Machine shops and bar stores need one operator to lift round bars from pallets and racks, carry them through the air as if weightless, and lay them in a machine. The job moves between bays, so a crane or a fixed arm doesn't help. We want a mobile pneumatic balancing manipulator: a hand-guided arm with a gripper on a trolley, run from shop air alone.

Bars are often oily and must not slip. The gripper must not open while a load hangs, even if a wrong button is pressed. If air fails or a hose bursts, the load must stay held, and the operator must be warned as pressure falls. Use is indoors on concrete, at 5 to 40 °C.

The maker is a mid-sized machine builder with machining, sheet, tube, welding and paint shops. Local suppliers offer castings, forgings, mouldings, extrusions, heat treatment and plating.

| Target | Value |
|---|---|
| Load | 60 kg |
| Bars | 40 to 70 mm diameter, taken from the side or from above |
| Grip height | anywhere from 0.3 to 1.2 m |
| Reach from the slewing axis | at least 2.1 m at those heights |
| Trolley footprint, without trailing hose | at most 1.3 x 1.4 m |
| Height for moving, arm level or lowered | at most 2.2 m |
| Mass | at most 1,000 kg |
| Margin against tipping, at work, full load, farthest reach | at least 1.4 |
| Air | 0.6 to 0.8 MPa, G3/8 connection |
| Claw speed after a burst hose or lost load | at most 0.8 m/s |
| Parked arm | stays put on a 1% slope |
| Life | 500,000 lifts |
| Volume | 150 a year |
| Works cost | at most EUR 9,000 |

## Design

## What 60 kg does at arm's length

The load weighs 589 N. The hand should feel almost none of it, so the lift needs little friction and a nearly constant balancing pressure. The second problem is tipping, and the third is air that fails while a bar hangs.

| Choice | Kept | Alternative | Why it loses |
|---|---|---|---|
| Lift | parallelogram | carriage on a mast | 589 N x 2.1 m on rollers 300 mm apart puts 4.1 kN on each pair; at 1% rolling resistance the hand feels 82 N |
| Reach | 1,380 mm links, then a 1,160 mm swing arm | links of 2.1 m | they serve only a ring, and need 1,237 N m for the load instead of 813 |
| Stability | ballast | feet spread to the 1.3 m limit | margin only about 1.1 (estimate) |
| Joint brakes | self-locking wedge | air-applied disc caliper | lets go with the air |

## Keeping the trolley down

The feet form a square whose sides lie 500 mm from the axis. With the claw pointing outward the load hangs at 2.84 m, so it tips with 60 x 2.34 = 140 kg m. The arm's own parts add about 90. Trolley, column and head hold back about 350, which gives a margin near 1.5 (estimate).

Two plates of 840 x 600 x 40 mm weigh 316 kg and supply 158 of that 350. Without them the machine tips. They lie crosswise between the castors, where they take no floor space.

## A lift that weighs the same at every height

The load needs 589 x 1.38 = 813 N m with level links. The arm's own weight adds about 840 (estimate). A 125 mm cylinder with a 32 mm rod pulls the upper link's tail down. At 0.52 MPa it gives 11,468 mm² x 0.52 = 5,963 N, and 1,810 N m on a lever of 304 mm.

Both the load's lever and the cylinder's shrink as the links leave level. With the trunnion 248.5 mm behind the axis, the pressure for a given load changes by only about 5% between 25° down and 35° up. The travel uses 304 of the 325 mm stroke. The regulator's stop at 0.52 MPa also limits overload, whatever the supply.

## Bending at the swivels

- **Slew:** load and arm put about 2,960 N m on the 70 mm spindle, or 88 MPa. A plain corner at the bearing would multiply that by over 3, an R3 fillet by about 2 (estimate), so its shoulders have the elbow's fillets and chamfered ring. The 133 x 6 mm column sees 41 MPa.
- **Elbow:** about 1,140 N m on 50 mm gives 93 MPa; 40 mm would give 181. Each lift repeats it, so its shoulders have R3 fillets, and a chamfered ring bridges the upper one to the bearing.
- **Bearings:** all three swivels use opposed taper rollers drawn together by a locknut. The four link pivots have sealed double-row ball bearings.

| Axis | Needs | Has at 0.6 MPa |
|---|---|---|
| Lift | about 1,650 N m | 1,810 N m at 0.52 MPa |
| Tilt | 589 x 0.195 = 115 N m, plus the claw | 160 N m |
| Slew, elbow, post on 1% | 30, 11, 1 N m | at least 78, 34, 20 N m |

A laminate wedge enters a V groove with flanks of 1 in 5. At a friction of 0.28 it locks itself and stays in without air. The brake figures are lower bounds, with friction also resisting entry; 1,870 N at the slew leaves 1,113 N at 70 mm. The intended 120, 50 and 30 N m remain to be tested.

## Taking a bar and not dropping it

The claw tilts through 90°, from facing sideways to facing down. A 63 mm compact cylinder drives two jaws through a crosshead and links, and the pads hook round the bar. If the bar sits in one jaw, the crosshead's keys take the side force and the rod only pushes and pulls.

A pilot-operated check in the cylinder's port keeps the jaws shut if a tube fails. Opening takes both release buttons for 2 s, with the arm off its lower buffer and the lift cylinder below 0.25 MPa.

## What 150 a year pays for

Castings would suit the head and elbow, but their patterns must be paid off over 150 machines a year, and the seats would still need boring. The cost aim therefore favours cut plate and tube, welded and then machined.

| Pieces | Material | Process and what it asks |
|---|---|---|
| Deck, flanges, cheeks, gussets | S235 | laser; flat outlines, threads and reamed holes after welding |
| Ballast | S235 | flame cutting; rectangles with rounded corners |
| Links, swing arm, post | S355 square tube | sawn, coped round their bosses |
| Housings, slew and elbow spindles | S355 | turned; housing seats bored after welding |
| Post spindle, swivel cap, crosshead | 42CrMo4 | turned or milled |
| Cabinet, covers, button cases | DC01, 2 mm | laser and brake; inside bends R2 |
| Handles | S235 tube | mandrel bending; one radius per tube |
| Claw plates, webs, jaws | S355 | laser or milling |
| Link pins; tilt pins | ground hardened shaft; C45 | faced and tapped; turned |
| Brake wheels | C45 | turned, chromed except groove and seats |
| Shoes and pads | phenolic laminate | turned or milled |

Cylinders, valves, tank, castors, feet, bearings and fittings are bought.

## Getting air past four joints

A 10 mm tube rises in the column to a rotary union, and the slew spindle's bore carries the air on, so slewing is endless. A check valve and a 5 l tank follow. One 20 mm sleeve carries supply and signals through the lower link and swing arm, with free loops at the joints.

The blocking valve screws straight into the lift cylinder's port, so no hose holds the load. A whistle sounds below 0.55 MPa. Below 0.5 MPa in the tank the lift locks and the brakes go on.

The stop valves on the two button cases do the same by hand. A 7 mm button like the others is easily missed, so theirs is a red mushroom head of 40 mm. It takes panels 140 mm wide, where 100 mm would hold six small buttons.

## Building and servicing it

The trolley and column come first. The head is built on the bench with its slew bearings and brake, then lowered onto the column; a notch in its floor lets a straight driver reach the flange screws. Cylinder, links, elbow, swing arm, post and handlebar follow, then the claw, tank, cabinet and tubes. Bleed buttons release the pilot pressure and a locked arm. A drain cock empties the tank.

## Check against the brief

The model that follows still lacks four changes called for below: the foot valves, the brake springs, the claw's load-sensing valve and a higher lower buffer. All four must be in it before release.

- **Load:** to be tested; by calculation the lift has about 8% in hand at its worst angle, less what the valves and springs still to be added to the arm weigh.
- **Bars:** jaws laid out for 32 to 80 mm; grip on oily bars to be tested.
- **Grip height:** met; 217 to 1,592 mm facing sideways, and up to 1,397 mm facing down.
- **Reach:** met; 2,395 mm at the worst place, arm fully up and claw down.
- **Footprint:** met; 1,080 x 1,199 mm with feet and push handle.
- **Moving height:** met; 1,880 mm level, 1,929 mm with the arm lowered and its tail up.
- **Mass:** 555 kg estimated plus 316 kg of ballast makes 871 kg; met, to be weighed.
- **Tipping:** missed as long as the machine can lift on its castors, at about 1.1. On lowered feet about 1.5; to be tested.
- **Air:** the inlet is G3/8 and nothing is electric, so those are met. Work at 0.6 MPa isn't shown: the lift may take 0.52, and the pressure lost on the way at 420 l/min has to be worked out.
- **Air failure:** the whistle warns below 0.55 MPa. Holding isn't shown, as lift and jaws then rely on trapped air; its leakage must be calculated and tested, and a mechanical lock added if it lets a bar slip or the arm sink.
- **Burst hose:** missed where the sleeve tears, as the elbow and post can then swing. The valve is specified to shut at 0.7 m/s; to be tested, as are locking and release.
- **Gripper shut under load:** missed for light bars, which pass as set down, and for a bar of any weight that hangs while the handlebar rests on a bench.
- **Slope:** to be tested; at a friction of 0.28 the lower-bound figures hold it.
- **Life:** to be tested. The bearing shoulders of the slew and elbow spindles need watching first, as a break there drops the arm; their fatigue strength, and that of the welds in links and arm, must be calculated first.
- **Temperature:** 5 to 40 °C isn't shown; the ratings of the bought seals, valves, tubes and buffers have to be checked.
- **Volume:** not shown. No process needs dedicated casting tools, but the shop hours for three machines a week are still to be added up.
- **Cost:** not costed. Welded plate and tube, flame-cut ballast and standard cylinders serve it; parts and hours must be priced against the EUR 9,000.

Still open:

- On its castors the margin falls to about 1.1, so the machine is moved unloaded. Valves at the feet must keep the lift locked until all four are lowered; their signal needs a second air passage through the slew joint, and how they cope with uneven floors has to be worked out.
- If the sleeve tears, the lift locks but only the slew brake goes on. The elbow and post brakes need springs that drive their wedges in without air, yet let the air draw them out again; their force is still to be calculated.
- The release interlock reads only pressure. Its 0.01 MPa above no-load is 115 N at the rod and 25 N at the claw, so a bar under about 2.5 kg with level links, or 4.5 kg with the arm 25° up, or a handlebar resting on a bench, passes as set down. The claw needs its own load-sensing valve in series with the interlock, to keep the jaws shut while any bar hangs; its setting has to be tested down to the lightest bar, the no-load and interlock pressures reset for its weight, and it may cost some grip height.
- With the claw facing down, its jaws reach the floor at the bottom of the travel. The lower buffer must stop the lift at 22° down instead of 25°; facing sideways, the claw still gets down to 283 mm.

design.py (build123d, millimetres) builds the pieces and their assembly, and ends with product, the parts list, where each made piece names the folder of its shop programs. Its other words: bodies: what moves as one, the first standing still; joins: how the copies of a body hold; joints: a tree, each at 0 in the pose drawn; stops: copies that meet at the end of a range; loops: pins that close a linkage; followers: pushed along until they touch; cables: drawn only; order: each copy with the way it comes from, and how far; show: about six seconds of the product at work; carries: the load of its use; yearly: how many are made in a year; spec: the ratings, loads, sizes and flows of such a product; drives: what moves each axis; tools: tool points with their payload. Part 1 of 5:

FILE: design.py
"""Mobile pneumatic balancing manipulator for 60 kg: trolley, column, slewing head, parallelogram, swing arm, post and tilting claw."""
import math
from functools import cache

from build123d import *


SLEW, LIFT, FOLD, SWIVEL = -104.7, -1.2, 116.7, -10
LIFT_RANGE, FOLD_SWING, SWIVEL_SWING = (-25, 35), 150, 171  # at its lowest the handlebar stays 135 mm over the floor

# Standard sizes: ISO 261 coarse pitches, ISO 273 clearance holes, ISO 4762 heads and keys, ISO 228 pipe threads
PITCH = {3: 0.5, 4: 0.7, 5: 0.8, 6: 1, 8: 1.25, 10: 1.5, 12: 1.75, 16: 2}
CLEAR = {3: 3.4, 4: 4.5, 5: 5.5, 6: 6.6, 8: 9, 10: 11, 12: 13.5, 16: 17.5}
CAP_HEAD = {3: (5.5, 2.5), 4: (7, 3), 5: (8.5, 4), 6: (10, 5), 8: (13, 6), 10: (16, 8), 12: (18, 10), 16: (24, 14)}
G18, G14, G38, G12 = (9.73, 0.907), (13.16, 1.337), (16.66, 1.337), (20.96, 1.814)
LEAD_IN, RING_CORNER = 0.5, 0.8
WELD_PLAY = 0.4  # on the diameter of a hole that a welded piece stands in
SLIP, TIGHT = 0.03, 0.02  # reamed over and under the size of a ground pin
BUSH_OVER = 0.04  # sintered bushes are sold this much over their H7 seat
DOWEL_D, DOWEL_L, DOWEL_IN, SMALL_DOWEL = 8, 20, 10, (5, 12)  # ISO 2338 and ISO 8734
SUPPLY_TUBE, WORK_TUBE, PILOT_TUBE, LIFT_HOSE, BUNDLE, BRANCH, FITTING_THREAD = 10, 6, 4, 18, 20, 16, 7
SIDES = (1, -1)

# Trolley
DECK, DECK_T, CASTOR_H = 1000, 25, 165
DECK_TOP = CASTOR_H + DECK_T
EYE_BOLT_AT = 210
EDGE_W, EDGE_H = 20, 25
BALLAST_L, BALLAST_W, BALLAST_T = 840, 600, 40  # two plates, laid crosswise between the castors, against tipping
LEG, LEG_L, LEG_CAP_T, LEG_PLATE_T, LEG_SCREW_PITCH = 60, 65, 8, 12, 42
LEG_BOTTOM = CASTOR_H - LEG_L - LEG_CAP_T - LEG_PLATE_T
EDGE_L = DECK - LEG * math.sqrt(2) + EDGE_W
TUBE_WALL, TUBE_R = 4, 6
FOOT_D, FOOT_PAD_H, FOOT_M, FOOT_HEX_TOP, FOOT_H = 80, 18, 16, 54, 125
CASTOR_X, CASTOR_Y, CASTOR_PLATE, CASTOR_HOLES, CASTOR_TRAIL = 388, 410, (110, 135, 6), (80, 105), 34
TYRE_D, TYRE_W, AXLE_D = 125, 50, 12
PUSH_X, PUSH_Y, PUSH_KNEE, PUSH_BACK, PUSH_TOP = 350, 455, 500, 185, 685
PUSH_D, PUSH_WALL, PUSH_R = 38, 2.5, 75
PUSH_FOOT_D, PUSH_FOOT_T, PUSH_FOOT_PCD, PUSH_GUSSET = 110, 10, 88, (32, 45, 6)

# Column
COLUMN_D, COLUMN_WALL, COLUMN_L, COLUMN_TURN = 133, 6, 960, 20
FLANGE_T, FOOT_FLANGE_D, FOOT_PCD, FOOT_BOLT_STEP = 15, 300, 240, 22.5
FOOT_BOLTS = [90 * quarter + FOOT_BOLT_STEP * k for quarter in range(4) for k in (1, 2, 3)]
FOOT_DOWELS = {0: DOWEL_D + SLIP, 180: DOWEL_D + 0.5}  # blind from below, under two gussets: the first locates the column, the second only clocks it
COLUMN_GUSSET, COLUMN_GUSSET_TOE = (78, 270, 10), 60
TOP_FLANGE_D, TOP_PCD, TOP_BOLTS, FLANGE_GUSSET = 200, 168, 6, (30, 38, 8)
COLUMN_Z = DECK_TOP + FLANGE_T
COLUMN_TOP = COLUMN_Z + COLUMN_L + FLANGE_T
INLET_Z, INLET_TURN, INLET_D = 460, 45, 16
FILTER_Z, FILTER_Y, FILTER_W, FILTER_SCREWS, FILTER_SCREW_UP = 637, 110, 53, 48, 55
FILTER_PAD = (64, 26, 8)

# Swivels: taper roller bearings (bore, outside, width, cup), lip seals and locknuts (bore, outside, width)
SLEW_BEARING, SLEW_SEAL, SLEW_NUT, SLEW_PITCH = (70, 100, 20, 16), (80, 100, 10), (70, 92, 12), 2
ELBOW_BEARING, ELBOW_SEAL, ELBOW_NUT, FINE_PITCH = (50, 72, 15, 12), (60, 72, 8), (50, 70, 13), 1.5
POST_BEARING, POST_SEAL, POST_NUT = (25, 47, 15, 11.5), (35, 47, 7), (25, 38, 9)
CUP_PRESS, CONE_PLAY = 0.04, 0.01  # P7 in the housings, g6 on the spindles: the load turns with the cones, which the nut slides to their preload
SLEW_SEAT, ELBOW_SEAT, POST_SEAT = (bearing[1] - CUP_PRESS for bearing in (SLEW_BEARING, ELBOW_BEARING, POST_BEARING))
NUT_SPARE, RELIEF_W, RELIEF_DEPTH, CUP_SHOULDER = 3, 4, 1.5, 4
SLEW_PILOT_D, SLEW_PILOT_H, SLEW_HOUSING_L, SLEW_HIGH_SEAT = 118, 4, 162, 46
SLEW_HOUSING_Z = COLUMN_TOP - SLEW_PILOT_H
SLEW_HOUSING_TOP = SLEW_HOUSING_Z + SLEW_HOUSING_L
SLEW_HIGH_FACE = SLEW_HOUSING_TOP - SLEW_HIGH_SEAT + SLEW_BEARING[2]
SLEW_SPINDLE_Z = SLEW_HOUSING_Z - SLEW_NUT[2] - NUT_SPARE  # the nut stands clear of the housing, for its spanner and its locking screw
SLEW_HUB_D, SLEW_HUB_H, AIR_BORE, PORT_DEPTH = 100, 23, 15.25, 12
SLEW_WHEEL_D, SLEW_WHEEL_SEAT, SLEW_WHEEL_SCREWS, SLEW_DOG = 150, 116, (45, 135, 225, 315), (6, 10, 4, 3)  # ISO 4028: thread, length, point and its length
DOG_PLAY = 0.1

# Brakes: air drives a laminate wedge into the bare V groove of a wheel, and draws it out again; the wedge locks itself, and stays in without air
WHEEL_H, GROOVE_MOUTH, GROOVE_ROOT, GROOVE_DEPTH = 26, 17, 13, 10
SLEW_WHEEL_Z = SLEW_HOUSING_TOP - WHEEL_H
GROOVE_SLOPE = (GROOVE_MOUTH - GROOVE_ROOT) / 2 / GROOVE_DEPTH
SHOE_D, SHOE_L, SHOE_TIP, SHOE_PLAY, SHOE_IN, SHOE_THREAD = 24, 62, 14, 0.3, 4, 20
BRAKE_TRAVEL = (GROOVE_MOUTH - SHOE_TIP) / 2 / GROOVE_SLOPE - SHOE_IN
BRAKE_GAP, BRAKE_BLOCK_L, BRAKE_L, BRAKE_STROKE, BRAKE_ROD_D = 25, 37, 52, 10, 16  # at the ends of the swivel the bundle rises through this gap
SLEW_BRAKE, ARM_BRAKE = (63, 75, 60, 42.5), (50, 62, 48, 34)  # bore, body, screw pitch, height of the axis
BRAKE_PORTS, BRAKE_SINK, JIG_HOLE, JIG_HOLE_AT = (14, 36), 5.5, (4, 10), 6

# Head
FLOOR_Z, FLOOR_T, FLOOR_SCREWS = 1365, 25, [(x, y) for y in (68, -68) for x in (-58, 0, 58)]
FLOOR_TOP = FLOOR_Z + FLOOR_T
SLEW_STUB = 10  # the spindle stands proud of the floor, to take a fillet weld above as well as round its hub
SLEW_SPINDLE_TOP = FLOOR_TOP + SLEW_STUB
CHEEK_W, CHEEK_IN, CHEEK_OUT, CHEEK_T, RIM_T, CHEEK_TOP, CHEEK_R = 170, 42, 105, 12, 6, 1880, 50
CHEEK_INNER = CHEEK_OUT - CHEEK_T
CHEEK_FOOT_T, CHEEK_BOSS_D = 20, 50
FLOOR_DOWEL, DRIVER_NOTCH = (29, 68), 22  # with the head turned, a straight driver reaches each flange screw through the notch
HANGER_T, HANGER_LIP, RIM_HOLE_D, RIM_HOLE_Z = 12, 8, 8, 1672
HEAD_TIE_D, HEAD_TIE_Z = 14, 1863
# The lift's stops: on two slanted bridges, polyurethane buffers meet the link and its heel squarely. Arm and load press one with 17 kN, and 3 mm in
STOP_AT, BRIDGE_W, BRIDGE_T, BUFFER_D, BUFFER_H, BUFFER_STUD, STRIKER_W, STRIKER_T = 86, 60, 20, 60, 25, (10, 16), 80, 8
# Beside the lower buffer stands the bottom valve: the striker trips it before it meets the buffer, and its plunger gives way further than the buffer does
BOTTOM_VALVE_AT, BOTTOM_NECK, BOTTOM_LEAD, BOTTOM_TRAVEL = (-21, -34), 30, 1, 6
PIN_LOW, PIN_GAP, PIN_D, PIN_THREAD, PIN_WASHER = 1610, 155, 25, 26, (10.5, 30, 2.5)
PIN_HIGH = PIN_LOW + PIN_GAP
BRACKET_T, BRACKET_TOP, BRACKET_BACK, BRACKET_LEG, BRACKET_R = 12, 1492, -310, -187, 45
BRACKET_X, BRACKET_ROWS = 73, (FLOOR_Z + FLOOR_T / 2, 1428, 1479)
BRACKET_SCREWS = [(x, z) for z in BRACKET_ROWS for x in (-BRACKET_X, 0, BRACKET_X) if not x or z != BRACKET_ROWS[1]]
BRACKET_DOWELS = [(x, BRACKET_ROWS[1]) for x in (-BRACKET_X, BRACKET_X)]
BRACKET_EYE, BRACKET_EYE_D = (-198, 1472), 18
TRUNNION_X, TRUNNION_Z = (BRACKET_BACK + BRACKET_LEG) / 2, 1190
TRUNNION_FLANGE_D, TRUNNION_FLANGE_T, TRUNNION_SPIGOT, TRUNNION_PCD, TRUNNION_BUSH = 116, 12, (50, 36.5), 96, (25, 32, 25)
TRUNNION_RECESS = (50, 2)

# Parallelogram
LINK_L, LINK, LINK_COPE, LINK_BOSS_D, LINK_BOSS_L = 1380, 60, 20, 70, 80
PIVOT_BEARING, PIVOT_SHOULDER, NOSE_D, NOSE_PLAY, SPACER_D = (25, 52, 20.6), 46, 33, 0.3, 32
SHIM_T = 1  # between a bearing and the nose of its fork; chosen to suit the welded width
PIVOT_SEAT = PIVOT_BEARING[1] - CUP_PRESS
TAIL_L, TAIL_T, TAIL_R, TAIL_HALF, TAIL_FLAT, TAIL_NOSE, TAIL_HOLE_X, TAIL_HOLE_D = 305, 8, 33, 55, 70, 470, -210, 10
TAIL_PIN_D, TAIL_WASHER, EYE_SPACER_D = 30, (11, 34, 3), 38
HEEL_L, HEEL_T = STOP_AT + BUFFER_D / 2, 20
# The folded arm twists the links, so the bundle passes the lower one's floor through small round holes: steeply, and with a bend of three diameters inside
LINK_HOLES, LINK_HOLE_D, LINK_GROMMET_BORE, BUNDLE_SLANT, BUNDLE_BEND = (330, 1170), 28, 25, 72, 63

# Lift cylinder: ISO 15552, bore 125, stroke 325 with a stop tube, trunnion MT4, rod eye ISO 8139; lengths from its trunnion. It bottoms 2 degrees past each buffer
LIFT_BORE, LIFT_ROD_D, LIFT_STROKE, LIFT_CAP, LIFT_CAP_L, LIFT_TIES = 125, 32, 325, 140, 42, 110
LIFT_BOTTOM, LIFT_TOP, LIFT_ROD_THREAD = -300, 207, (27, 2)
LIFT_PISTON = LIFT_TOP - LIFT_BOTTOM - 2 * LIFT_CAP_L - LIFT_STROKE
LIFT_EYE_L, LIFT_EYE_W, LIFT_EYE_R, LIFT_NUT, LIFT_YOKE = 110, 37, 35, (41, 13), (150, 160, 34)
TAIL_PIN = (-TAIL_L * math.cos(math.radians(LIFT)), PIN_HIGH - TAIL_L * math.sin(math.radians(LIFT)))
LIFT_SPAN = math.dist(TAIL_PIN, (TRUNNION_X, TRUNNION_Z))
LIFT_LEAN = math.degrees(math.atan2(TAIL_PIN[0] - TRUNNION_X, TAIL_PIN[1] - TRUNNION_Z))
LIFT_ROD_L = 600
BLOCKER_W, BLOCKER_NOSE, BLOCKER_H, BLOCKER_SIDE_PORT = 36, 36, 22, 14  # the blocking valve in its port
INTERLOCK_W, INTERLOCK_L, INTERLOCK_PORTS = 20, 34, (15, 26)  # screwed into the blocking valve's side

# Air tank and valve cabinet
TANK_D, TANK_Y, TANK_Z, TANK_L, TANK_DOME, TANK_BEAD, TANK_PORTS = 160, 230, 1480, 300, 36, 4, (1712, 1627, 1552)
TANK_FEET, TANK_FOOT, TANK_SCREWS = (1545, 1718), (126, 28, 8), [(s * x, z) for x, z in ((12, 1545), (30, 1690)) for s in (-1, 1)]
ACCESS_D, SAFETY_VALVE_Z = 15, 1712
CABINET_W, CABINET_H, CABINET_D, CABINET_Z, SHEET, SHEET_R = 290, 312, 135, 1650, 2, 2
DOOR_D, DOOR_FACE, CORNER_GAP = 34, 200, 0.5
CABINET_SCREWS = [(x, z) for z in (-125, 125) for x in (-55, 55)]
DOOR_TAB, DOOR_TABS, DOOR_SCREW_DEEP = (62, 64, 3), [(1, 5), (1, -90), (-1, 78), (-1, -90)], 112
TAB_SCREWS = {1: [(0, 0), (-16, 0)], -1: [(0, 25), (-16, 0), (0, -25)]}  # in the front wall and the rear one
KNOB_OUT, KNOB_D, KNOB_H = 30, 10, 12
PIN_HOLE_D, GLAND_AT, HOSE_AT, FLOOR_TUBES_AT = 36, (100, 112), (-22, 72), [(115, 30), (-52, 66)]
GLAND_THREAD, BULKHEAD_HOLE, GROMMET_HOLE, TANK_TUBES_AT = (32, 1.5), 21.5, 16, [(-118, -128), (-118, -100), (-99, -114)]
WHISTLE_AT, BLEED_AT = (100, 64), (38, 62)
VALVE_PLATE, VALVE_PLATE_NOTCH = (270, 290, 5), (48, 65)
# Valves: width, height, depth, screw pitch, push-in ports (x, y, tube); and their places on the plate
REGULATOR = (50, 50, 41, 38, [(-12, 14, PILOT_TUBE), (12, 14, PILOT_TUBE)])
AMPLIFIER = (66, 66, 51, 52, [(-16, 20, SUPPLY_TUBE), (16, -20, SUPPLY_TUBE), (16, 20, PILOT_TUBE)])
PILOT_VALVE = (28, 84, 31, 18, [(0, y, PILOT_TUBE) for y in (-33, -15, 15)])
TRIM_VALVE = (*PILOT_VALVE[:4], [(0, y, PILOT_TUBE) for y in (-35, -22, -9, 22, 35)])
BRAKE_VALVE = (*PILOT_VALVE[:4], [(x, y, PILOT_TUBE) for y in (33, 17, -17, -33) for x in (-7, 7)])
TIMER_VALVE = (18, 64, 21, 10, [(0, y, PILOT_TUBE) for y in (-27, 27)])
ALARM_VALVE = (*TIMER_VALVE[:4], [(0, y, PILOT_TUBE) for y in (-25, -12, 12)])
PILOT_VOLUME = (44, 100, 51, 34, [(x, y, PILOT_TUBE) for x, y in ((-12, 12), (0, -12), (12, -38), (-12, -38), (0, 38))])
ALARM_VOLUME = (*PILOT_VOLUME[:4], [(0, y, PILOT_TUBE) for y in (-38, -18, 38)])
MANIFOLD = (24, 120, 21, 14, [(0, -48, WORK_TUBE), (0, -30, PILOT_TUBE), (0, -12, PILOT_TUBE), (0, 12, SUPPLY_TUBE), (0, 30, PILOT_TUBE), (0, 48, PILOT_TUBE)])
REGULATORS_AT, AMPLIFIER_AT, MANIFOLD_AT, PORT_H = [(-105, 60), (-48, 34)], (70, -80), (-72, -55), 8
PILOT_VALVES = [((40, 40), TRIM_VALVE), ((105, -3), PILOT_VALVE), ((14, -100), BRAKE_VALVE)]
SMALL_VALVES = [((-38, -82), TIMER_VALVE), ((72, 0), ALARM_VALVE), (MANIFOLD_AT, MANIFOLD)]
VOLUMES = [((1.5, 40), PILOT_VOLUME), ((-110, -22), ALARM_VOLUME)]

# Elbow; heights from the lower pin
ELBOW_X, ELBOW_IN, ELBOW_T, ELBOW_NOSE, ELBOW_BOTTOM, ELBOW_CREASE = 105, 62, 8, 166, -37, 75
COVER_CLEAR = 2  # the plates' edges hold the cover this far off the upper link's boss, which turns under it
ELBOW_R = LINK_BOSS_D / 2 + COVER_CLEAR
ELBOW_SLOPE = math.degrees(math.atan2(PIN_GAP - ELBOW_CREASE, ELBOW_NOSE) + math.asin(ELBOW_R / math.hypot(PIN_GAP - ELBOW_CREASE, ELBOW_NOSE)))
ELBOW_DECK_T, ELBOW_DECK_X, ELBOW_DECKS, ELBOW_BUSH_D = 12, (42, 162), (ELBOW_BOTTOM, 26), 44
ELBOW_TIE_D, ELBOW_TIE_X = 20, -15
ELBOW_HOUSING_D, ELBOW_HOUSING_Z, ELBOW_HOUSING_L, ELBOW_LOW_SEAT = 90, -60, 120, 29
ELBOW_LOW_FACE = ELBOW_HOUSING_Z + ELBOW_LOW_SEAT - ELBOW_BEARING[2]
ELBOW_HOUSING_TOP = ELBOW_HOUSING_Z + ELBOW_HOUSING_L
ELBOW_WHEEL_D, ELBOW_WHEEL_SPIGOT, ELBOW_WHEEL_BORE, ELBOW_WHEEL_HUB = 108, 12, 64, (92, 5)
ELBOW_WHEEL_Z, ELBOW_SPIGOT_D = ELBOW_HOUSING_Z - WHEEL_H - ELBOW_WHEEL_HUB[1], ELBOW_SEAT - 2 * SLIP
ELBOW_SEAL_SEAT, GREASE_WAYS = 11, (0, 90, 180, 270)  # each grease way is plugged by a set screw in the root of the groove
ELBOW_WHEEL_SCREWS, ELBOW_DOG_HOLE = (-60, -120), 4.5  # two dog points clamp the wheel's spigot and carry the brake's torque
# The elbow's stop: a polyurethane sleeve on a peg behind the axis meets a chamfer of the brake block. 60 kg at 0.5 m/s give 500 N m and squeeze it 3 mm
ELBOW_PEG_D, ELBOW_PEG_R, PEG_COLLAR, PEG_SLEEVE, PEG_WASHER, PEG_THREAD = 20, 85, (28, 3), (50, 25), (8.4, 24, 2), 17
TONGUE_T, TONGUE_R, TONGUE_ROOT, TONGUE_LAND, TONGUE_NECK = 15, 17, 30, 5, 72
COVER_SLOPE_L, COVER_TAB, COVER_SCREW_IN, COVER_PLAY = 180, (18, 14, 4), 11, 0.3
COVER_FRONT_SCREWS, COVER_SLOPE_SCREWS, COVER_HOLE_D, COVER_HOLE_AT = (-12, 66), (88, 158), 6, (173, 50)

# Swing arm
ARM_L, ARM_BACK, ARM_TOP, ARM_COPE, ARM_SLOT = 1160, 58, -107, 18, 980
ARM_PLATE, ARM_GUSSET, ARM_GUSSETS = (ARM_BACK, 65, 100, 15), (20, 50, 6), (-52, 3, 58)
HOSE_SLOT, ARM_TUBE_HOLE = (90, 26), 1050
# The elbow spindle's foot is let into the arm plate and welded from both sides in its bevels, then ground flush: 25 MPa in the welds at the rated load
# Its shoulder has a full fillet, which a chamfered ring bridges to the lower cone: 25 to 90 MPa there at each lift, about half of what lasts
SPINDLE_FOOT_D, SPINDLE_BEVEL, SPINDLE_FILLET, ABUTMENT_H = 78, 5, 3, 8
ELBOW_SHOULDER = ELBOW_LOW_FACE - ABUTMENT_H
SLEW_SHOULDER = SLEW_HIGH_FACE + ABUTMENT_H  # the slew spindle has the same fillet and ring, over its upper cone
TIP_D, TIP_L, TIP_DROP, TIP_LOW_SEAT, TIP_HIGH_SEAT = 68, 75, 10, 23, 17
TIP_Z = ARM_TOP - LINK - TIP_DROP
POST_LOW_FACE, POST_HIGH_FACE = TIP_Z + TIP_LOW_SEAT - POST_BEARING[2], TIP_Z + TIP_L - TIP_HIGH_SEAT + POST_BEARING[2]
CAP_Z, CAP_T, CAP_BORE, CAP_HOLLOW = TIP_Z + TIP_L + 1, 16, 42, 8  # the cap covers the nut, which stands clear of the boss for its spanner
POST_SPINDLE_TOP = CAP_Z + CAP_HOLLOW
# The post's stop: a hardened peg in the cap, which four dowels key to the spindle; good for 200 N m, more than the claw passes on
POST_PEG, POST_PEG_R, PEG_PLAY, POST_TRACK_DEPTH, CAP_DOWEL, CAP_DOWEL_R = (6, 22), 28.5, 0.4, 5.5, (5, 16), 7.5
POST_WHEEL_D, POST_WHEEL_H, POST_NECK_D = 66, 22, 38
POST_WHEEL_SCREWS, POST_DOG = (-100, -10), (5, 8, 3.5, 2.5)  # two dog points key the wheel to the spindle
POST_WHEEL_Z = ARM_TOP - LINK - ARM_BRAKE[3] - POST_WHEEL_H / 2

# Post and handlebar
POST_FLANGE_D, POST_FLANGE_Z, POST_FLANGE_T, SPINDLE_FLANGE_T, POST_PCD, POST_BOLTS = 72, -250, 8, 6, 58, 6
POST_PILOT, POST_DOWEL_AT = (20, 3), 30
POST, POST_WALL, POST_R, POST_COPE, TILT_Z = 40, 3, 4.5, 11, -810
POST_BOSS_D, TILT_BUSH, TILT_PIN_D, TILT_PIN_PLAY = 44, (16, 22, 20, 28, 3), 16, 0.05
TILT_WASHER = (8.4, 20, 2)
LUG_PIN, LUG_R, LUG_TOP, LUG_FLAT, LUG_T, LUG_IN, LUG_PIN_D = (-95, -319), 13, -268, 12, 6, 10, 12
CLIP_GROOVE, CLIP_GROOVE_W, CLIP_T, CLIP_D, CLIP_END = 9, 1.15, 1.1, 18.5, 3  # DIN 6799
BOX_W, BOX_H, BOX_BASE, BOX_LID, BOX_WALL, BOX_Z, BOX_PLATE_T = 110, 175, 55, 45, 3, -348, 6
BOX_X = POST / 2 + BOX_PLATE_T
BOX_R, LID_RIM, LID_STEP, LID_POST, LID_POST_H, LID_SCREW_IN, LID_SINK = 8, 8, 3, 18, 28, 8, 4
LID_SCREWS = [(s * (BOX_W / 2 - LID_SCREW_IN), t * (BOX_H / 2 - LID_SCREW_IN)) for s in SIDES for t in SIDES]
BOX_SCREWS, BOX_HOLE = [(y, z) for z in (-74, 74) for y in (-28, 28)], 24
# The valves in the box. Tilt and grip: two work ports, two pilots, supply out and in; the grip valve has a tap on its closing port
TILT_VALVE = (22, 96, 32, 13, [(0, -38, WORK_TUBE), (0, -22, WORK_TUBE), (0, -10, PILOT_TUBE), (0, 10, PILOT_TUBE), (0, 25, WORK_TUBE), (0, 39, WORK_TUBE)])
GRIP_VALVE = (*TILT_VALVE[:4], [*TILT_VALVE[4][:4], (0, 25, PILOT_TUBE), TILT_VALVE[4][5], (-6.5, -30, PILOT_TUBE)])
LOGIC_VALVE = (*TILT_VALVE[:4], [(0, y, PILOT_TUBE) for y in (-36, -20, 20, 36)])
BOX_VALVES = [((-39, 20), TILT_VALVE), ((39, 20), GRIP_VALVE), ((-16.5, 0), LOGIC_VALVE), ((16.5, 0), LOGIC_VALVE)]
BOX_INLET, BOX_OUTLET, BOX_TUBES = (22, 0), (30, 0), [(22, y) for y in (-36, -24, 24, 36)]
CLAMP_H, CLAMP_T, CLAMP_CAP_T, CLAMP_GAP, CLAMP_PLAY, CLAMP_SCREW_PITCH = 58, 12, 8, 1, 0.2, 44
CLAMP_IN = POST / 2 + CLAMP_PLAY
BAR_D, BAR_WALL, BAR_R, BAR_X, BAR_Y, BAR_TOP, BAR_BOTTOM = 26.9, 2.6, 42, 300, 185, -394, -858
STUB_D, STUB_WALL, STUB_COPE = 22, 2, 9
CASE_W, CASE_H, CASE_D, CASE_FRONT, CASE_END_T, CASE_HOLE = 140, 60, 58, 320, 8, 22
CASES = (-456, BAR_BOTTOM)
BUTTONS, BUTTON_THREAD, BUTTON_HOLE, PANEL_SCREW_Z = [(y, z) for z in (-14, 14) for y in (-50, -22, 6)][:-1], (10, 0.75), 10.2, 18
MUSHROOM_AT, STOP_THREAD, STOP_HOLE, STOP_HEAD, STOP_DEPTH = (44, 0), (22, 1.5), 22.4, 40, 26  # the stop valve's mushroom head stands clear of the other buttons

# Tilt cylinder: bore 63, stroke 155, ports G3/8; lengths from the pin of its ear
TILT_BORE, TILT_ROD_D, TILT_STROKE, TILT_CAP, TILT_TIES, TILT_EAR_W = 63, 20, 155, 75, 56, 19
TILT_CAPS, TILT_PORTS, TILT_ROD_THREAD = ((21, 62), (280, 308)), (50, 295), (16, 1.5)
TILT_EYE_L, TILT_EYE_W, TILT_EYE_R = 64, 21, 19

# Claw; from the tilt pin
ROD_PIN = (LUG_PIN[0], 59)
TILT_SPAN = LUG_PIN[1] - TILT_Z - ROD_PIN[1]
ROD_ARM, LUG_ARM = math.hypot(*ROD_PIN), math.hypot(LUG_PIN[0], LUG_PIN[1] - TILT_Z)
TILT_ENDS = [math.degrees(math.acos((ROD_ARM ** 2 + LUG_ARM ** 2 - span ** 2) / (2 * ROD_ARM * LUG_ARM))) for span in (TILT_SPAN, TILT_SPAN + TILT_STROKE)]
TILT_SWING = round(TILT_ENDS[1] - TILT_ENDS[0], 2)  # the cylinder's whole stroke: a right angle
CLAW_IN, CLAW_T, CLAW_HALF, CLAW_NOSE_R, CLAW_FRONT, CLAW_HEEL = 40, 8, 38, 20, -120, -27
POST_BOSS_L = 2 * (CLAW_IN - TILT_BUSH[4] - NOSE_PLAY)
WEB_T, WEBS, WEB_SCREWS, GRIP_SCREW_PITCH = 12, (-111, -35), (-30, -10, 10, 30), 40
GRIP_BORE, GRIP_BODY, GRIP_ROD_D, GRIP_STROKE, GRIP_PISTON, GRIP_PORTS = 63, 75, 20, 30, 12, (-89, -59)
GRIP_OPEN = -17  # the crosshead's way back from where it is drawn
GRIP_SHUT = GRIP_OPEN + GRIP_STROKE
# The links stand nearly square to the rod on the thickest bar, so the jaws press hardest where the pads hook least: 30 degrees on 80 mm, 52 on 32 mm
JAW_W, JAW_PLAY, JAW_PIVOT, JAW_HUB_R, JAW_PIN, JAW_LUG_T = 30, 0.3, (-126, 30), 8, (-143, 55), 12
JAW_PIVOT_PIN, JAW_LINK_PIN, JAW_LINK_W, JAW_LINK_T = (8, 55), (6, 40), 12, 5
JAW_BACK, JAW_INSIDE, JAW_FINGER_T, JAW_FACET = [(-138, 64), (-172, 64)], [(-184, 45), (-160, 44), (-146, 37)], 10, (13, -8)
PAD_AT, PAD_ANGLE, PAD, PAD_LAND, PAD_SCREW_PITCH = (-206, 28), 38, (22, 60, 7), 3, 16
CROSS_PIN, CROSS_EAR_R, CROSS_X, CROSS_KNEE, CROSS_RELIEF = (-159, 21), 6.5, (-155, -136), 10, (4.5, 2)
CROSS_PAD, CROSS_SCREW_PITCH, CROSS_SINK = (26, 30, 7), 21, (6, 3.5)
# With the bar in one jaw, 2.3 kN stand across the crosshead. Its two greased keys take them, each between the horns of two lugs, which a cap ties together
KEY_H, KEY_HALF, KEY_BACK, KEY_PLAY, ROD_CLEAR, WEB_WINDOW = 8, 27, -123, 0.1, 22, (56, 11)
HORN_X, HORN_TOP, HORN_R, HORN_ROOT_R, LUG_SNIPE = -151, 14.5, 3, 6, 5
GUIDE_CAP_L, GUIDE_CAP_T, GUIDE_SCREW = 16, 3, (-146, 9.5)
# The crosshead floats on a shoulder screw in the rod's end, so the rod only pushes and pulls. ISO 7379: shoulder, head and thread, each with its length
ROD_SHOULDER, ROD_SCREW_HEAD, ROD_SCREW_THREAD, ROD_FLOAT, ROD_END_PLAY = (8, 12), (13, 5.5), (6, 11), 1, 0.2
JAW_LINK_L = math.dist(JAW_PIN, CROSS_PIN)

UP, DOWN = (Align.CENTER, Align.CENTER, Align.MIN), (Align.CENTER, Align.CENTER, Align.MAX)
CUT = Mode.SUBTRACT


def polar(radius, angle):
    return radius * math.cos(math.radians(angle)), radius * math.sin(math.radians(angle))


def tangent(point, centre, radius, hand):
    """Where a line from the point touches the circle; hand 1 is anticlockwise from the point as seen from the centre."""
    toward = math.degrees(math.atan2(point[1] - centre[1], point[0] - centre[0]))
    x, y = polar(radius, toward + hand * math.degrees(math.acos(radius / math.dist(point, centre))))
    return centre[0] + x, centre[1] + y


def corners(sketch, *points):
    return [sketch.vertices().sort_by_distance((*point, 0))[0] for point in points]


def half_section(points):
    """The half section of a round piece from its (radius, z) corners."""
    with BuildSketch(Plane.XZ) as half:
        with BuildLine():
            Polyline(*points, close=True)
        make_face()
    return half.sketch


def stepped(outside, bore=(), lead=LEAD_IN):
    """The half section of a turned piece from z = 0 up, from (diameter, top) steps outside and inside; each outer corner has a lead-in."""
    def chain(steps):
        lows = [0, *(top for _, top in steps)]
        return [point for (d, top), low in zip(steps, lows) for point in ((d / 2, low), (d / 2, top))]
    ring = chain(outside) + chain(bore or [(0, outside[-1][1])])[::-1]
    points = []
    for before, here, after in zip(ring[-1:] + ring, ring, ring[1:] + ring[:1]):
        a, b = Vector(*before) - Vector(*here), Vector(*after) - Vector(*here)
        size = min(lead, a.length / 2, b.length / 2)
        broken = here[0] > 0 and b.cross(a).Z > 0 and size > 0
        points += [tuple(Vector(*here) + way.normalized() * size)[:2] for way in (a, b)] if broken else [here]
    return half_section(points)


def vee(wheel_d, middle):
    """The half section of a brake groove."""
    rim, root = wheel_d / 2, wheel_d / 2 - GROOVE_DEPTH
    return half_section([(rim, middle - GROOVE_MOUTH / 2), (rim, middle + GROOVE_MOUTH / 2), (root, middle + GROOVE_ROOT / 2), (root, middle - GROOVE_ROOT / 2)])


def square_tube(size, wall, radius, plane):
    with BuildSketch(plane) as section:
        RectangleRounded(size, size, radius)
        RectangleRounded(size - 2 * wall, size - 2 * wall, radius - wall, mode=CUT)
    return section.sketch


def bored(d, depth):
    """A hole from each current location down its z."""
    Cylinder(d / 2, depth, align=DOWN, mode=CUT)


def tapped(m, depth):
    """A blind thread, drilled three pitches deeper."""
    bored(m, depth)
    bored(round(m - PITCH[m], 1), depth + 3 * PITCH[m])


def facing(point, way):
    """A location at the point, with its z along the way."""
    return Plane(point, z_dir=way).location


def frame(point, x, z):
    return Plane(point, x_dir=x, z_dir=z).location


def radial(radius, z, angles):
    """Locations round a cylinder, with their z outward."""
    return [facing((*polar(radius, angle), z), (*polar(1, angle), 0)) for angle in angles]


# Trolley

def make_deck():
    with BuildPart() as deck:
        with BuildSketch() as plan:
            Rectangle(DECK, DECK)
            with PolarLocations(DECK / math.sqrt(2), 4, 45):
                Rectangle(LEG, LEG)
            fillet(plan.vertices().sort_by_distance((0, 0, 0))[-8:], TUBE_R)
        extrude(amount=DECK_T)
        with Locations(*[polar(FOOT_PCD / 2, COLUMN_TURN + angle) for angle in FOOT_BOLTS]):
            Hole(16 / 2)
        with Locations(*[(*polar(FOOT_PCD / 2, COLUMN_TURN + angle), DECK_T) for angle in FOOT_DOWELS]):
            bored(DOWEL_D - TIGHT, DOWEL_IN)
        with Locations(*[(s * PUSH_X, PUSH_Y, DECK_T) for s in SIDES]), PolarLocations(PUSH_FOOT_PCD / 2, 4, 45):
            tapped(8, 16)
        with Locations(*[(s * EYE_BOLT_AT, EYE_BOLT_AT) for s in SIDES]):
            Hole(12 / 2)
        with Locations(Rot(180, 0, 0)), GridLocations(2 * CASTOR_X, 2 * CASTOR_Y, 2, 2), GridLocations(*CASTOR_HOLES, 2, 2):
            tapped(10, 16)
    return deck.part


def make_edge_bar():
    with BuildPart() as bar:
        with BuildSketch():
            Trapezoid(EDGE_L + EDGE_W, EDGE_W, 45)
        extrude(amount=EDGE_H / 2, both=True)
    return bar.part


def make_ballast():
    with BuildPart() as ballast:
        with BuildSketch() as plan:
            Rectangle(BALLAST_W, BALLAST_L)
            fillet(plan.vertices(), BALLAST_T)
        extrude(amount=BALLAST_T)
    return ballast.part


def make_leg():
    with BuildPart() as leg:
        extrude(square_tube(LEG, TUBE_WALL, TUBE_R, Plane.XY), LEG_L)
    return leg.part


def leg_end(thick, middle, screws):
    with BuildPart() as plate:
        with BuildSketch():
            RectangleRounded(LEG, LEG, TUBE_R)
        extrude(amount=thick)
        Hole(middle / 2)
        with GridLocations(LEG_SCREW_PITCH, LEG_SCREW_PITCH, 2, 2):
            Hole(screws / 2)
    return plate.part


def make_leg_cap():
    return leg_end(LEG_CAP_T, CLEAR[FOOT_M], 6)


def make_leg_plate():
    return leg_end(LEG_PLATE_T, FOOT_M, CLEAR[6])


PUSH_PATH = [(-PUSH_X, 0, 0), (-PUSH_X, 0, PUSH_KNEE), (-PUSH_X, PUSH_BACK, PUSH_TOP), (PUSH_X, PUSH_BACK, PUSH_TOP), (PUSH_X, 0, PUSH_KNEE), (PUSH_X, 0, 0)]


def bent_tube(points, d, wall, radius):
    with BuildPart() as tube:
        with BuildLine() as path:
            for k in range(1, len(points)):
                a, b = Vector(points[k - 1]), Vector(points[k])
                way = (b - a).normalized()
                start = a if k == 1 else leave
                if k == len(points) - 1:
                    Line(start, b)
                else:
                    onward = (Vector(points[k + 1]) - b).normalized()
                    reach = radius * math.tan(math.radians(way.get_angle(onward)) / 2)
                    leave = b + onward * reach
                    Line(start, b - way * reach)
                    TangentArc(b - way * reach, leave, tangent=way)
        with BuildSketch(Plane(points[0], z_dir=Vector(points[1]) - Vector(points[0]))):
            Circle(d / 2)
            Circle(d / 2 - wall, mode=CUT)
        sweep(path=path.wire())
    return tube.part


def make_push_handle():
    return bent_tube(PUSH_PATH, PUSH_D, PUSH_WALL, PUSH_R)


def make_handle_foot():
    with BuildPart() as foot:
        Cylinder(PUSH_FOOT_D / 2, PUSH_FOOT_T, align=UP)
        Hole(PUSH_FOOT_T / 2)  # vent
        with PolarLocations(PUSH_FOOT_PCD / 2, 4, 45):
            Hole(CLEAR[8] / 2)
    return foot.part


def gusset(width, height, thick, toe=None):
    """A rib with its square corner at the origin, snipped to clear the seam."""
    land, toe = thick * 0.75, toe or thick * 0.75
    with BuildPart() as rib:
        with BuildSketch():
            Polygon((land, 0), (width, 0), (width, toe), (land, height), (0, height), (0, land), align=None)
        extrude(amount=thick / 2, both=True)
    return rib.part


def make_handle_gusset():
    return gusset(*PUSH_GUSSET)


# Column

def make_column():
    with BuildPart() as column:
        Cylinder(COLUMN_D / 2, COLUMN_L, align=UP)
        Hole(COLUMN_D / 2 - COLUMN_WALL)
        with Locations(facing((COLUMN_D / 2, 0, INLET_Z - COLUMN_Z), (1, 0, 0))):
            bored(INLET_D, 2 * COLUMN_WALL)
    return column.part


def make_foot_flange():
    with BuildPart() as flange:
        Cylinder(FOOT_FLANGE_D / 2, FLANGE_T, align=UP)
        Hole(SLEW_PILOT_D / 2)
        with Locations(*[polar(FOOT_PCD / 2, angle) for angle in FOOT_BOLTS]):
            Hole(CLEAR[16] / 2)
        for angle, d in FOOT_DOWELS.items():
            with Locations(facing((*polar(FOOT_PCD / 2, angle), 0), (0, 0, -1))):
                bored(d, DOWEL_L - DOWEL_IN + 1)
    return flange.part


def make_column_gusset():
    return gusset(*COLUMN_GUSSET, COLUMN_GUSSET_TOE)


def pipe_flange(hole):
    with BuildPart() as flange:
        Cylinder(TOP_FLANGE_D / 2, FLANGE_T, align=UP)
        Hole((SLEW_PILOT_D + WELD_PLAY) / 2)
        with PolarLocations(TOP_PCD / 2, TOP_BOLTS, 180 / TOP_BOLTS):
            Hole(hole / 2)
    return flange.part


def make_top_flange():
    return pipe_flange(12)


def make_slew_flange():
    return pipe_flange(CLEAR[12])


def make_flange_gusset():
    return gusset(*FLANGE_GUSSET)


def make_filter_pad():
    with BuildPart() as pad:
        Box(*FILTER_PAD, align=UP)
        fillet(pad.edges().filter_by(Axis.Z), 3)
        with GridLocations(FILTER_SCREWS, 0, 2, 1):
            Hole(6 / 2)
    return pad.part


# Slew

def two_seats(bearing, length, low, high):
    """The bore of a housing for two opposed cups."""
    return [(bearing[1] - CUP_PRESS, low), (bearing[1] - 2 * CUP_SHOULDER, length - high), (bearing[1] - CUP_PRESS, length)]


def make_slew_housing():
    with BuildPart() as housing:
        outside = [(SLEW_PILOT_D, SLEW_PILOT_H + FLANGE_T), (COLUMN_D, SLEW_HOUSING_L - WHEEL_H), (SLEW_WHEEL_SEAT - SLIP, SLEW_HOUSING_L)]
        revolve(stepped(outside, two_seats(SLEW_BEARING, SLEW_HOUSING_L, SLEW_BEARING[2], SLEW_HIGH_SEAT)), Axis.Z)
        with Locations(*radial(SLEW_WHEEL_SEAT / 2, SLEW_HOUSING_L - WHEEL_H / 2, SLEW_WHEEL_SCREWS)):
            bored(SLEW_DOG[2] + DOG_PLAY, SLEW_DOG[3])
    return housing.part


def ring_wheel(d, bore, height, m, screws):
    """A brake wheel that set screws in the root of its groove key to its seat."""
    with BuildPart() as wheel:
        revolve(stepped([(d, height)], [(bore, height)]), Axis.Z)
        revolve(vee(d, height / 2), Axis.Z, mode=CUT)
        with Locations(*radial(d / 2, height / 2, screws)):
            bored(m, (d - bore) / 2 + m)
    return wheel.part


def make_slew_wheel():
    return ring_wheel(SLEW_WHEEL_D, SLEW_WHEEL_SEAT, WHEEL_H, SLEW_DOG[0], SLEW_WHEEL_SCREWS)


def make_slew_spindle():
    d, z = SLEW_BEARING[0], SLEW_SPINDLE_Z
    thread, seat = SLEW_HOUSING_Z - z, d - CONE_PLAY
    outside = [(seat, thread), (d - 2 * RELIEF_DEPTH, thread + RELIEF_W), (seat, SLEW_SHOULDER - z), (SLEW_SEAL[0], FLOOR_Z - SLEW_HUB_H - z), (SLEW_HUB_D, FLOOR_Z - z), (d, SLEW_SPINDLE_TOP - z)]
    with BuildPart() as spindle:  # its bore carries the supply air
        revolve(stepped(outside), Axis.Z)
        for step in (SLEW_SHOULDER - z, FLOOR_Z - SLEW_HUB_H - z):
            fillet(spindle.edges().filter_by_position(Axis.Z, step - 0.1, step + 0.1).filter_by(GeomType.CIRCLE).sort_by(SortBy.RADIUS)[0], SPINDLE_FILLET)
        Hole(AIR_BORE / 2)
        with Locations(Rot(180, 0, 0), (0, 0, SLEW_SPINDLE_TOP - z)):
            bored(G38[0], PORT_DEPTH)
    return spindle.part


# Brakes

NOSE_ANGLE = 180 - FOLD_SWING
NOSE_HALF = ((ELBOW_WHEEL_D / 2 + BRAKE_GAP) * math.sin(math.radians(NOSE_ANGLE)) - PEG_SLEEVE[0] / 2) / math.cos(math.radians(NOSE_ANGLE))


def brake_block(bore, body, pitch, axis, nose):
    """The plunger's guide: its axis is x, its welded face lies below. A nose narrower than the body is chamfered."""
    shoulder, slant = (body / 2 - nose) / math.tan(math.radians(NOSE_ANGLE)), NOSE_ANGLE if nose < body / 2 else 0
    flank = [(0, nose), *([(shoulder, body / 2)] if slant else []), (BRAKE_BLOCK_L, body / 2)]
    along, out = polar(JIG_HOLE_AT, slant), polar(1, 90 + slant)
    with BuildPart() as block:
        with BuildSketch(Plane.XY.offset(-axis)):
            Polygon(*[(x, -y) for x, y in flank], *flank[::-1], align=None)
        extrude(amount=axis + body / 2)
        with Locations(Plane.YZ.offset(BRAKE_BLOCK_L)):
            Hole(SHOE_D / 2)
            with GridLocations(pitch, pitch, 2, 2):
                tapped(5, 11)
        with Locations(*[facing((along[0], s * (nose + along[1]), body / 2 - JIG_HOLE_AT), (out[0], s * out[1], 0)) for s in SIDES]):
            bored(*JIG_HOLE)  # for the pins of the welding jig
    return block.part


def make_slew_brake_block():
    return brake_block(*SLEW_BRAKE, SLEW_BRAKE[1] / 2)


def make_arm_brake_block():
    return brake_block(*ARM_BRAKE, NOSE_HALF)


def make_brake_shoe():
    nose = (SHOE_D - SHOE_TIP) / 2 / GROOVE_SLOPE
    with BuildPart() as shoe:
        Cylinder((SHOE_D - SHOE_PLAY) / 2, SHOE_L, align=UP)
        chamfer(shoe.edges().group_by(Axis.Z)[-1], LEAD_IN)
        with BuildSketch(Plane.XZ):
            Polygon((SHOE_TIP / 2, 0), (SHOE_D / 2, 0), (SHOE_D / 2, nose), align=None)
            mirror(about=Plane.YZ)
        extrude(amount=SHOE_D, both=True, mode=CUT)
        with Locations((0, 0, SHOE_L)):
            tapped(10, SHOE_THREAD + 3)
    return shoe.part


# Head

def make_head_floor():
    with BuildPart() as floor:
        Box(CHEEK_W, 2 * CHEEK_OUT, FLOOR_T, align=UP)
        Hole((SLEW_BEARING[0] + WELD_PLAY) / 2)
        with Locations(*FLOOR_SCREWS):
            Hole(CLEAR[12] / 2)
        with Locations(*[(s * FLOOR_DOWEL[0], s * FLOOR_DOWEL[1]) for s in SIDES]):
            Hole((DOWEL_D - TIGHT) / 2)
        with Locations((-CHEEK_W / 2, 0)):
            Hole(DRIVER_NOTCH / 2)
        with Locations(*[facing((x, s * CHEEK_OUT, z - FLOOR_Z), (0, s, 0)) for s in SIDES for x, z in BRACKET_SCREWS if z < FLOOR_TOP]):
            tapped(10, 16)
    return floor.part


HANGER_L = SLEW_WHEEL_D / 2 + BRAKE_GAP + BRAKE_BLOCK_L - CHEEK_W / 2


def make_brake_hanger():
    with BuildPart() as hanger:
        Box(HANGER_L, SLEW_BRAKE[1] + 2 * HANGER_LIP, HANGER_T, align=(Align.MIN, Align.CENTER, Align.MIN))
        fillet(hanger.edges().filter_by(Axis.Z).group_by(Axis.X)[-1], 4)
    return hanger.part


def arch(inset=0):
    """A cheek's outline, or one that far inside it, with the heights of the head as y."""
    with BuildSketch() as outline:
        with Locations((0, FLOOR_TOP)):
            Rectangle(CHEEK_W - 2 * inset, CHEEK_TOP - inset - FLOOR_TOP, align=(Align.CENTER, Align.MIN))
        fillet(outline.vertices().group_by(Axis.Y)[-1], CHEEK_R - inset)
    return outline.sketch


def cheek(tank_hole, cabinet_screws):
    with BuildPart() as plate:
        extrude(arch(), CHEEK_T, dir=(0, 0, 1))
        with Locations((0, PIN_LOW), (0, PIN_HIGH)):
            Hole((PIN_D + SLIP) / 2)
        with Locations(*[(x, z) for x, z in BRACKET_SCREWS if z > FLOOR_TOP]):
            Hole(10 / 2)
        with Locations(*BRACKET_DOWELS):
            Hole((DOWEL_D - TIGHT) / 2)
        with Locations(*TANK_SCREWS):
            Hole(tank_hole / 2)
        for x, z in cabinet_screws:
            with Locations((x, CABINET_Z + z)):
                Hole(8 / 2)
    return plate.part


def make_tank_cheek():
    return cheek(CLEAR[8], [])


def make_cabinet_cheek():
    return cheek(ACCESS_D, CABINET_SCREWS)


def make_cheek_rim():
    with BuildPart() as rim:
        extrude(arch(), CHEEK_INNER - CHEEK_IN, dir=(0, 0, 1))
        extrude(arch(RIM_T), CHEEK_INNER - CHEEK_IN, dir=(0, 0, 1), mode=CUT)
        with Locations(facing((-CHEEK_W / 2, RIM_HOLE_Z, (CHEEK_INNER - CHEEK_IN) / 2), (-1, 0, 0))):
            bored(RIM_HOLE_D, RIM_T)
    return rim.part


def make_cheek_foot():
    with BuildPart() as foot:
        with Locations((0, CHEEK_IN)):
            Box(CHEEK_W - 2 * RIM_T - WELD_PLAY, CHEEK_INNER - CHEEK_IN, CHEEK_FOOT_T, align=(Align.CENTER, Align.MIN, Align.MIN))
        with Locations(*[(x, y) for x, y in FLOOR_SCREWS if y > 0]):
            Hole(12 / 2)
        with Locations(FLOOR_DOWEL):
            Hole((DOWEL_D + SLIP) / 2)
    return foot.part


def pin_boss(d, plate):
    """Stands on a plate's inner face; its nose bears, through a shim, on the inner ring alone."""
    with BuildPart() as boss:
        revolve(stepped([(d, plate - CHEEK_IN), (NOSE_D, plate - LINK_BOSS_L / 2 - SHIM_T)]), Axis.Z)
        Hole((PIN_D + SLIP) / 2)
    return boss.part


def make_cheek_boss():
    return pin_boss(CHEEK_BOSS_D, CHEEK_INNER)


def tie(d, half):
    with BuildPart() as bar:
        Cylinder(d / 2, 2 * half)
    return bar.part


def make_head_tie():
    return tie(HEAD_TIE_D, CHEEK_INNER)


def make_stop_bridge():
    with BuildPart() as bridge:
        Box(BRIDGE_W, 2 * CHEEK_INNER, BRIDGE_T, align=UP)
        chamfer(bridge.edges().filter_by(Axis.Z), RIM_T)
        Hole(BUFFER_STUD[0] / 2)
        with Locations(BOTTOM_VALVE_AT):
            Hole(BUTTON_HOLE / 2)
    return bridge.part


def make_cylinder_plate():
    front, knee = CHEEK_W / 2 + 3, (BRACKET_LEG, FLOOR_Z - 25)
    with BuildPart() as plate:
        with BuildSketch() as side:
            with BuildLine():
                Polyline((BRACKET_BACK, TRUNNION_Z), (BRACKET_BACK, BRACKET_TOP), (front, BRACKET_TOP), (front, FLOOR_Z), (BRACKET_LEG + 65, FLOOR_Z), knee, (BRACKET_LEG, TRUNNION_Z))
                ThreePointArc((BRACKET_LEG, TRUNNION_Z), (TRUNNION_X, TRUNNION_Z - (BRACKET_LEG - BRACKET_BACK) / 2), (BRACKET_BACK, TRUNNION_Z))
            make_face()
            fillet(corners(side, (BRACKET_BACK, BRACKET_TOP)), BRACKET_R)
            fillet(corners(side, knee, (front, BRACKET_TOP), (front, FLOOR_Z)), BRACKET_T / 2)
        extrude(amount=BRACKET_T, dir=(0, 0, 1))
        with Locations(*BRACKET_SCREWS):
            Hole(CLEAR[10] / 2)
        with Locations(*BRACKET_DOWELS):
            Hole((DOWEL_D + SLIP) / 2)
        with Locations(BRACKET_EYE):
            Hole(BRACKET_EYE_D / 2)
        with Locations((TRUNNION_X, TRUNNION_Z)):
            Hole((TRUNNION_SPIGOT[0] + WELD_PLAY) / 2)
            with PolarLocations(TRUNNION_PCD / 2, 4, 45):
                Hole(8 / 2)
    return plate.part


def make_trunnion_flange():
    top = TRUNNION_SPIGOT[1] + TRUNNION_FLANGE_T
    with BuildPart() as flange:
        revolve(stepped([TRUNNION_SPIGOT, (TRUNNION_FLANGE_D, top)], [TRUNNION_BUSH[1:], (TRUNNION_BUSH[0] + 3, top - TRUNNION_RECESS[1]), (TRUNNION_RECESS[0], top)], 1), Axis.Z)
        with PolarLocations(TRUNNION_PCD / 2, 4, 45):
            Hole(CLEAR[8] / 2)
    return flange.part

def pin(d, half, m, thread):
    """A pin that is tapped at both ends."""
    with BuildPart() as shaft:
        Cylinder(d / 2, 2 * half)
        chamfer(shaft.edges().filter_by(GeomType.CIRCLE), 2 * LEAD_IN)
        with Locations(*[facing((0, 0, s * half), (0, 0, s)) for s in SIDES]):
            tapped(m, thread)
    return shaft.part


def make_head_pin():
    return pin(PIN_D, CHEEK_OUT, 10, PIN_THREAD)


def make_elbow_pin():
    return pin(PIN_D, ELBOW_IN + ELBOW_T, 10, PIN_THREAD)


def make_tail_pin():
    return pin(TAIL_PIN_D, LINK / 2 + TAIL_T, 10, PIN_THREAD)


def sleeve(d, bore, length):
    with BuildPart() as ring:
        revolve(stepped([(d, length)], [(bore, length)], 0.3), Axis.Z)
    return ring.part


def make_bearing_spacer():
    return sleeve(SPACER_D, PIN_D + 0.2, LINK_BOSS_L - 2 * PIVOT_BEARING[2])


def make_eye_spacer():
    return sleeve(EYE_SPACER_D, TAIL_PIN_D + 0.2, (LINK - LIFT_EYE_W) / 2 - 2 * NOSE_PLAY)


# Valve cabinet: drawn with its back on XY, opening toward +z

BEND = SHEET_R + SHEET


def flap(plane, width, height):
    """A flange that rises square from a sheet lying on z = 0; the plane's x points outward, from the flange's outer face."""
    with BuildPart() as wall:
        with BuildSketch(plane):
            with BuildLine():
                RadiusArc((-BEND, 0), (0, BEND), -BEND)
                Polyline((0, BEND), (0, height), (-SHEET, height), (-SHEET, BEND))
                RadiusArc((-SHEET, BEND), (-BEND, SHEET), SHEET_R)
                Line((-BEND, SHEET), (-BEND, 0))
            make_face()
        extrude(amount=width / 2, both=True)
    return wall.part


def edge_plane(point, outward, up=(0, 0, 1)):
    return Plane(point, x_dir=outward, z_dir=Vector(outward).cross(Vector(up)))


FRONT_HOLES = [(GLAND_AT, 32.5), (WHISTLE_AT, 13.5), (BLEED_AT, BUTTON_HOLE)]


def make_cabinet():
    w, h = CABINET_W / 2, CABINET_H / 2
    with BuildPart() as tray:
        Box(CABINET_W - 2 * BEND, CABINET_H - 2 * BEND, SHEET, align=UP)
        for s in SIDES:
            add(flap(edge_plane((s * w, 0, 0), (s, 0, 0)), CABINET_H - 2 * BEND - 2 * CORNER_GAP, CABINET_D))
            add(flap(edge_plane((0, s * h, 0), (0, s, 0)), CABINET_W - 2 * BEND - 2 * CORNER_GAP, CABINET_D))
        with Locations((0, 0, BEND + SHEET)):
            with GridLocations(CABINET_W - SHEET, 0, 2, 1):
                Box(SHEET, CABINET_H - 2 * SHEET - 2 * CORNER_GAP, CABINET_D - BEND - SHEET, align=UP)
            with GridLocations(0, CABINET_H - SHEET, 1, 2):
                Box(CABINET_W - 2 * CORNER_GAP, SHEET, CABINET_D - BEND - SHEET, align=UP)
        with Locations((0, PIN_LOW - CABINET_Z), (0, PIN_HIGH - CABINET_Z)):
            Hole(PIN_HOLE_D / 2)
        with Locations(*CABINET_SCREWS):
            Hole(CLEAR[8] / 2)
        with Locations(*TANK_TUBES_AT):
            Hole(GROMMET_HOLE / 2)
        for (z, y), d in FRONT_HOLES:
            with Locations(facing((w, y, z), (1, 0, 0))):
                bored(d, SHEET)
        with Locations(facing((HOSE_AT[0], -h, HOSE_AT[1]), (0, -1, 0))):
            bored(BULKHEAD_HOLE, SHEET)
        with Locations(*[facing((x, -h, z), (0, -1, 0)) for x, z in FLOOR_TUBES_AT]):
            bored(GROMMET_HOLE, SHEET)
        with Locations(*DOOR_SCREWS):
            bored(CLEAR[4], SHEET)
    return tray.part


DOOR_SCREWS = [facing((s * CABINET_W / 2, y + v, DOOR_SCREW_DEEP + u), (s, 0, 0)) for s, y in DOOR_TABS for u, v in TAB_SCREWS[s]]
KNOB_AT = (CABINET_W / 2, -DOOR_TABS[1][1], CABINET_D + DOOR_D - DOOR_SCREW_DEEP - KNOB_OUT)  # in the door
DOOR_ANGLE = math.degrees(math.atan2(DOOR_D, (CABINET_H - DOOR_FACE) / 2))
DOOR_SETBACK = BEND * math.tan(math.radians(DOOR_ANGLE / 2))
DOOR_SLOPE_L = math.hypot(DOOR_D, (CABINET_H - DOOR_FACE) / 2) - SHEET / math.tan(math.radians(DOOR_ANGLE))
DOOR_NECK = DOOR_FACE / 2 - DOOR_SETBACK - SHEET
DOOR_END = [(DOOR_NECK, BEND), (DOOR_NECK + (DOOR_D - BEND - SHEET) / math.tan(math.radians(DOOR_ANGLE)), DOOR_D - SHEET)]


def folded(points, plane):
    """The section of a folded sheet: its outer face runs through the points, the metal lies to their left."""
    with BuildSketch(plane) as section:
        with BuildLine():
            FilletPolyline(*points, radius=BEND)
            offset(amount=SHEET, side=Side.LEFT)
        make_face()
    return section.sketch


def make_cabinet_door():
    run, rise = polar(DOOR_SLOPE_L, DOOR_ANGLE)
    half = DOOR_FACE / 2
    with BuildPart() as door:
        extrude(folded([(-half - run, rise), (-half, 0), (half, 0), (half + run, rise)], Plane.YZ), CABINET_W / 2 - BEND, both=True)
        for s in SIDES:
            add(flap(edge_plane((s * CABINET_W / 2, 0, 0), (s, 0, 0)), 2 * DOOR_NECK, DOOR_D))
            with BuildSketch(Plane.YZ.offset(s * (CABINET_W - SHEET) / 2)):
                Polygon(*DOOR_END, (DOOR_END[1][0], DOOR_D), (-DOOR_END[1][0], DOOR_D), *[(-y, z) for y, z in DOOR_END[::-1]], align=None)
            extrude(amount=SHEET / 2, both=True)
        with Locations(facing(KNOB_AT, (1, 0, 0))):
            bored(CLEAR[4], SHEET)
    return door.part


DOOR_TAB_FROM = DOOR_SCREW_DEEP - 25


def make_door_tab():
    with BuildPart() as tab:
        with Locations((DOOR_TAB_FROM - DOOR_SCREW_DEEP, 0)):
            Box(*DOOR_TAB, align=(Align.MIN, Align.CENTER, Align.MIN))
        fillet(tab.edges().filter_by(Axis.Z), 3)
        with Locations(*sorted({*TAB_SCREWS[1], *TAB_SCREWS[-1], (KNOB_OUT, 0)})):
            Hole(4 / 2)
    return tab.part


CABINET_VALVES = [*[(at, REGULATOR) for at in REGULATORS_AT], (AMPLIFIER_AT, AMPLIFIER), *PILOT_VALVES, *SMALL_VALVES, *VOLUMES]


def valve_screws(at, valve):
    return [(at[0] + s * valve[3] / 2, at[1]) for s in SIDES]


def make_valve_plate():
    with BuildPart() as plate:
        with BuildSketch() as plan:
            Rectangle(*VALVE_PLATE[:2])
            with Locations((-VALVE_PLATE[0] / 2, -VALVE_PLATE[1] / 2)):
                Rectangle(*VALVE_PLATE_NOTCH, align=Align.MIN, mode=CUT)
            fillet(plan.vertices(), 5)
        extrude(amount=VALVE_PLATE[2])
        with Locations((0, PIN_LOW - CABINET_Z), (0, PIN_HIGH - CABINET_Z)):
            Hole(PIN_HOLE_D / 2)
        with Locations(*CABINET_SCREWS):
            Hole(CLEAR[8] / 2)
        with Locations(*[hole for at, valve in CABINET_VALVES for hole in valve_screws(at, valve)]):
            Hole(4 / 2)
    return plate.part


# Parallelogram

def link_tube(holes):
    with BuildPart() as tube:
        extrude(square_tube(LINK, TUBE_WALL, TUBE_R, Plane.YZ.offset(LINK_COPE)), LINK_L - 2 * LINK_COPE)
        with Locations(facing((0, 0, 0), (0, 1, 0)), facing((LINK_L, 0, 0), (0, 1, 0))):
            Cylinder(LINK_BOSS_D / 2, 2 * LINK, mode=CUT)
        for x in holes:
            with Locations(facing((x, 0, -LINK / 2), (0, 0, -1))):
                bored(LINK_HOLE_D, TUBE_WALL)
    return tube.part


def make_upper_link():
    return link_tube([])


def make_lower_link():
    return link_tube(LINK_HOLES)


def make_link_boss():
    seat = PIVOT_BEARING[2]
    with BuildPart() as boss:
        revolve(stepped([(LINK_BOSS_D, LINK_BOSS_L)], [(PIVOT_SEAT, seat), (PIVOT_SHOULDER, LINK_BOSS_L - seat), (PIVOT_SEAT, LINK_BOSS_L)]), Axis.Z)
    return boss.part
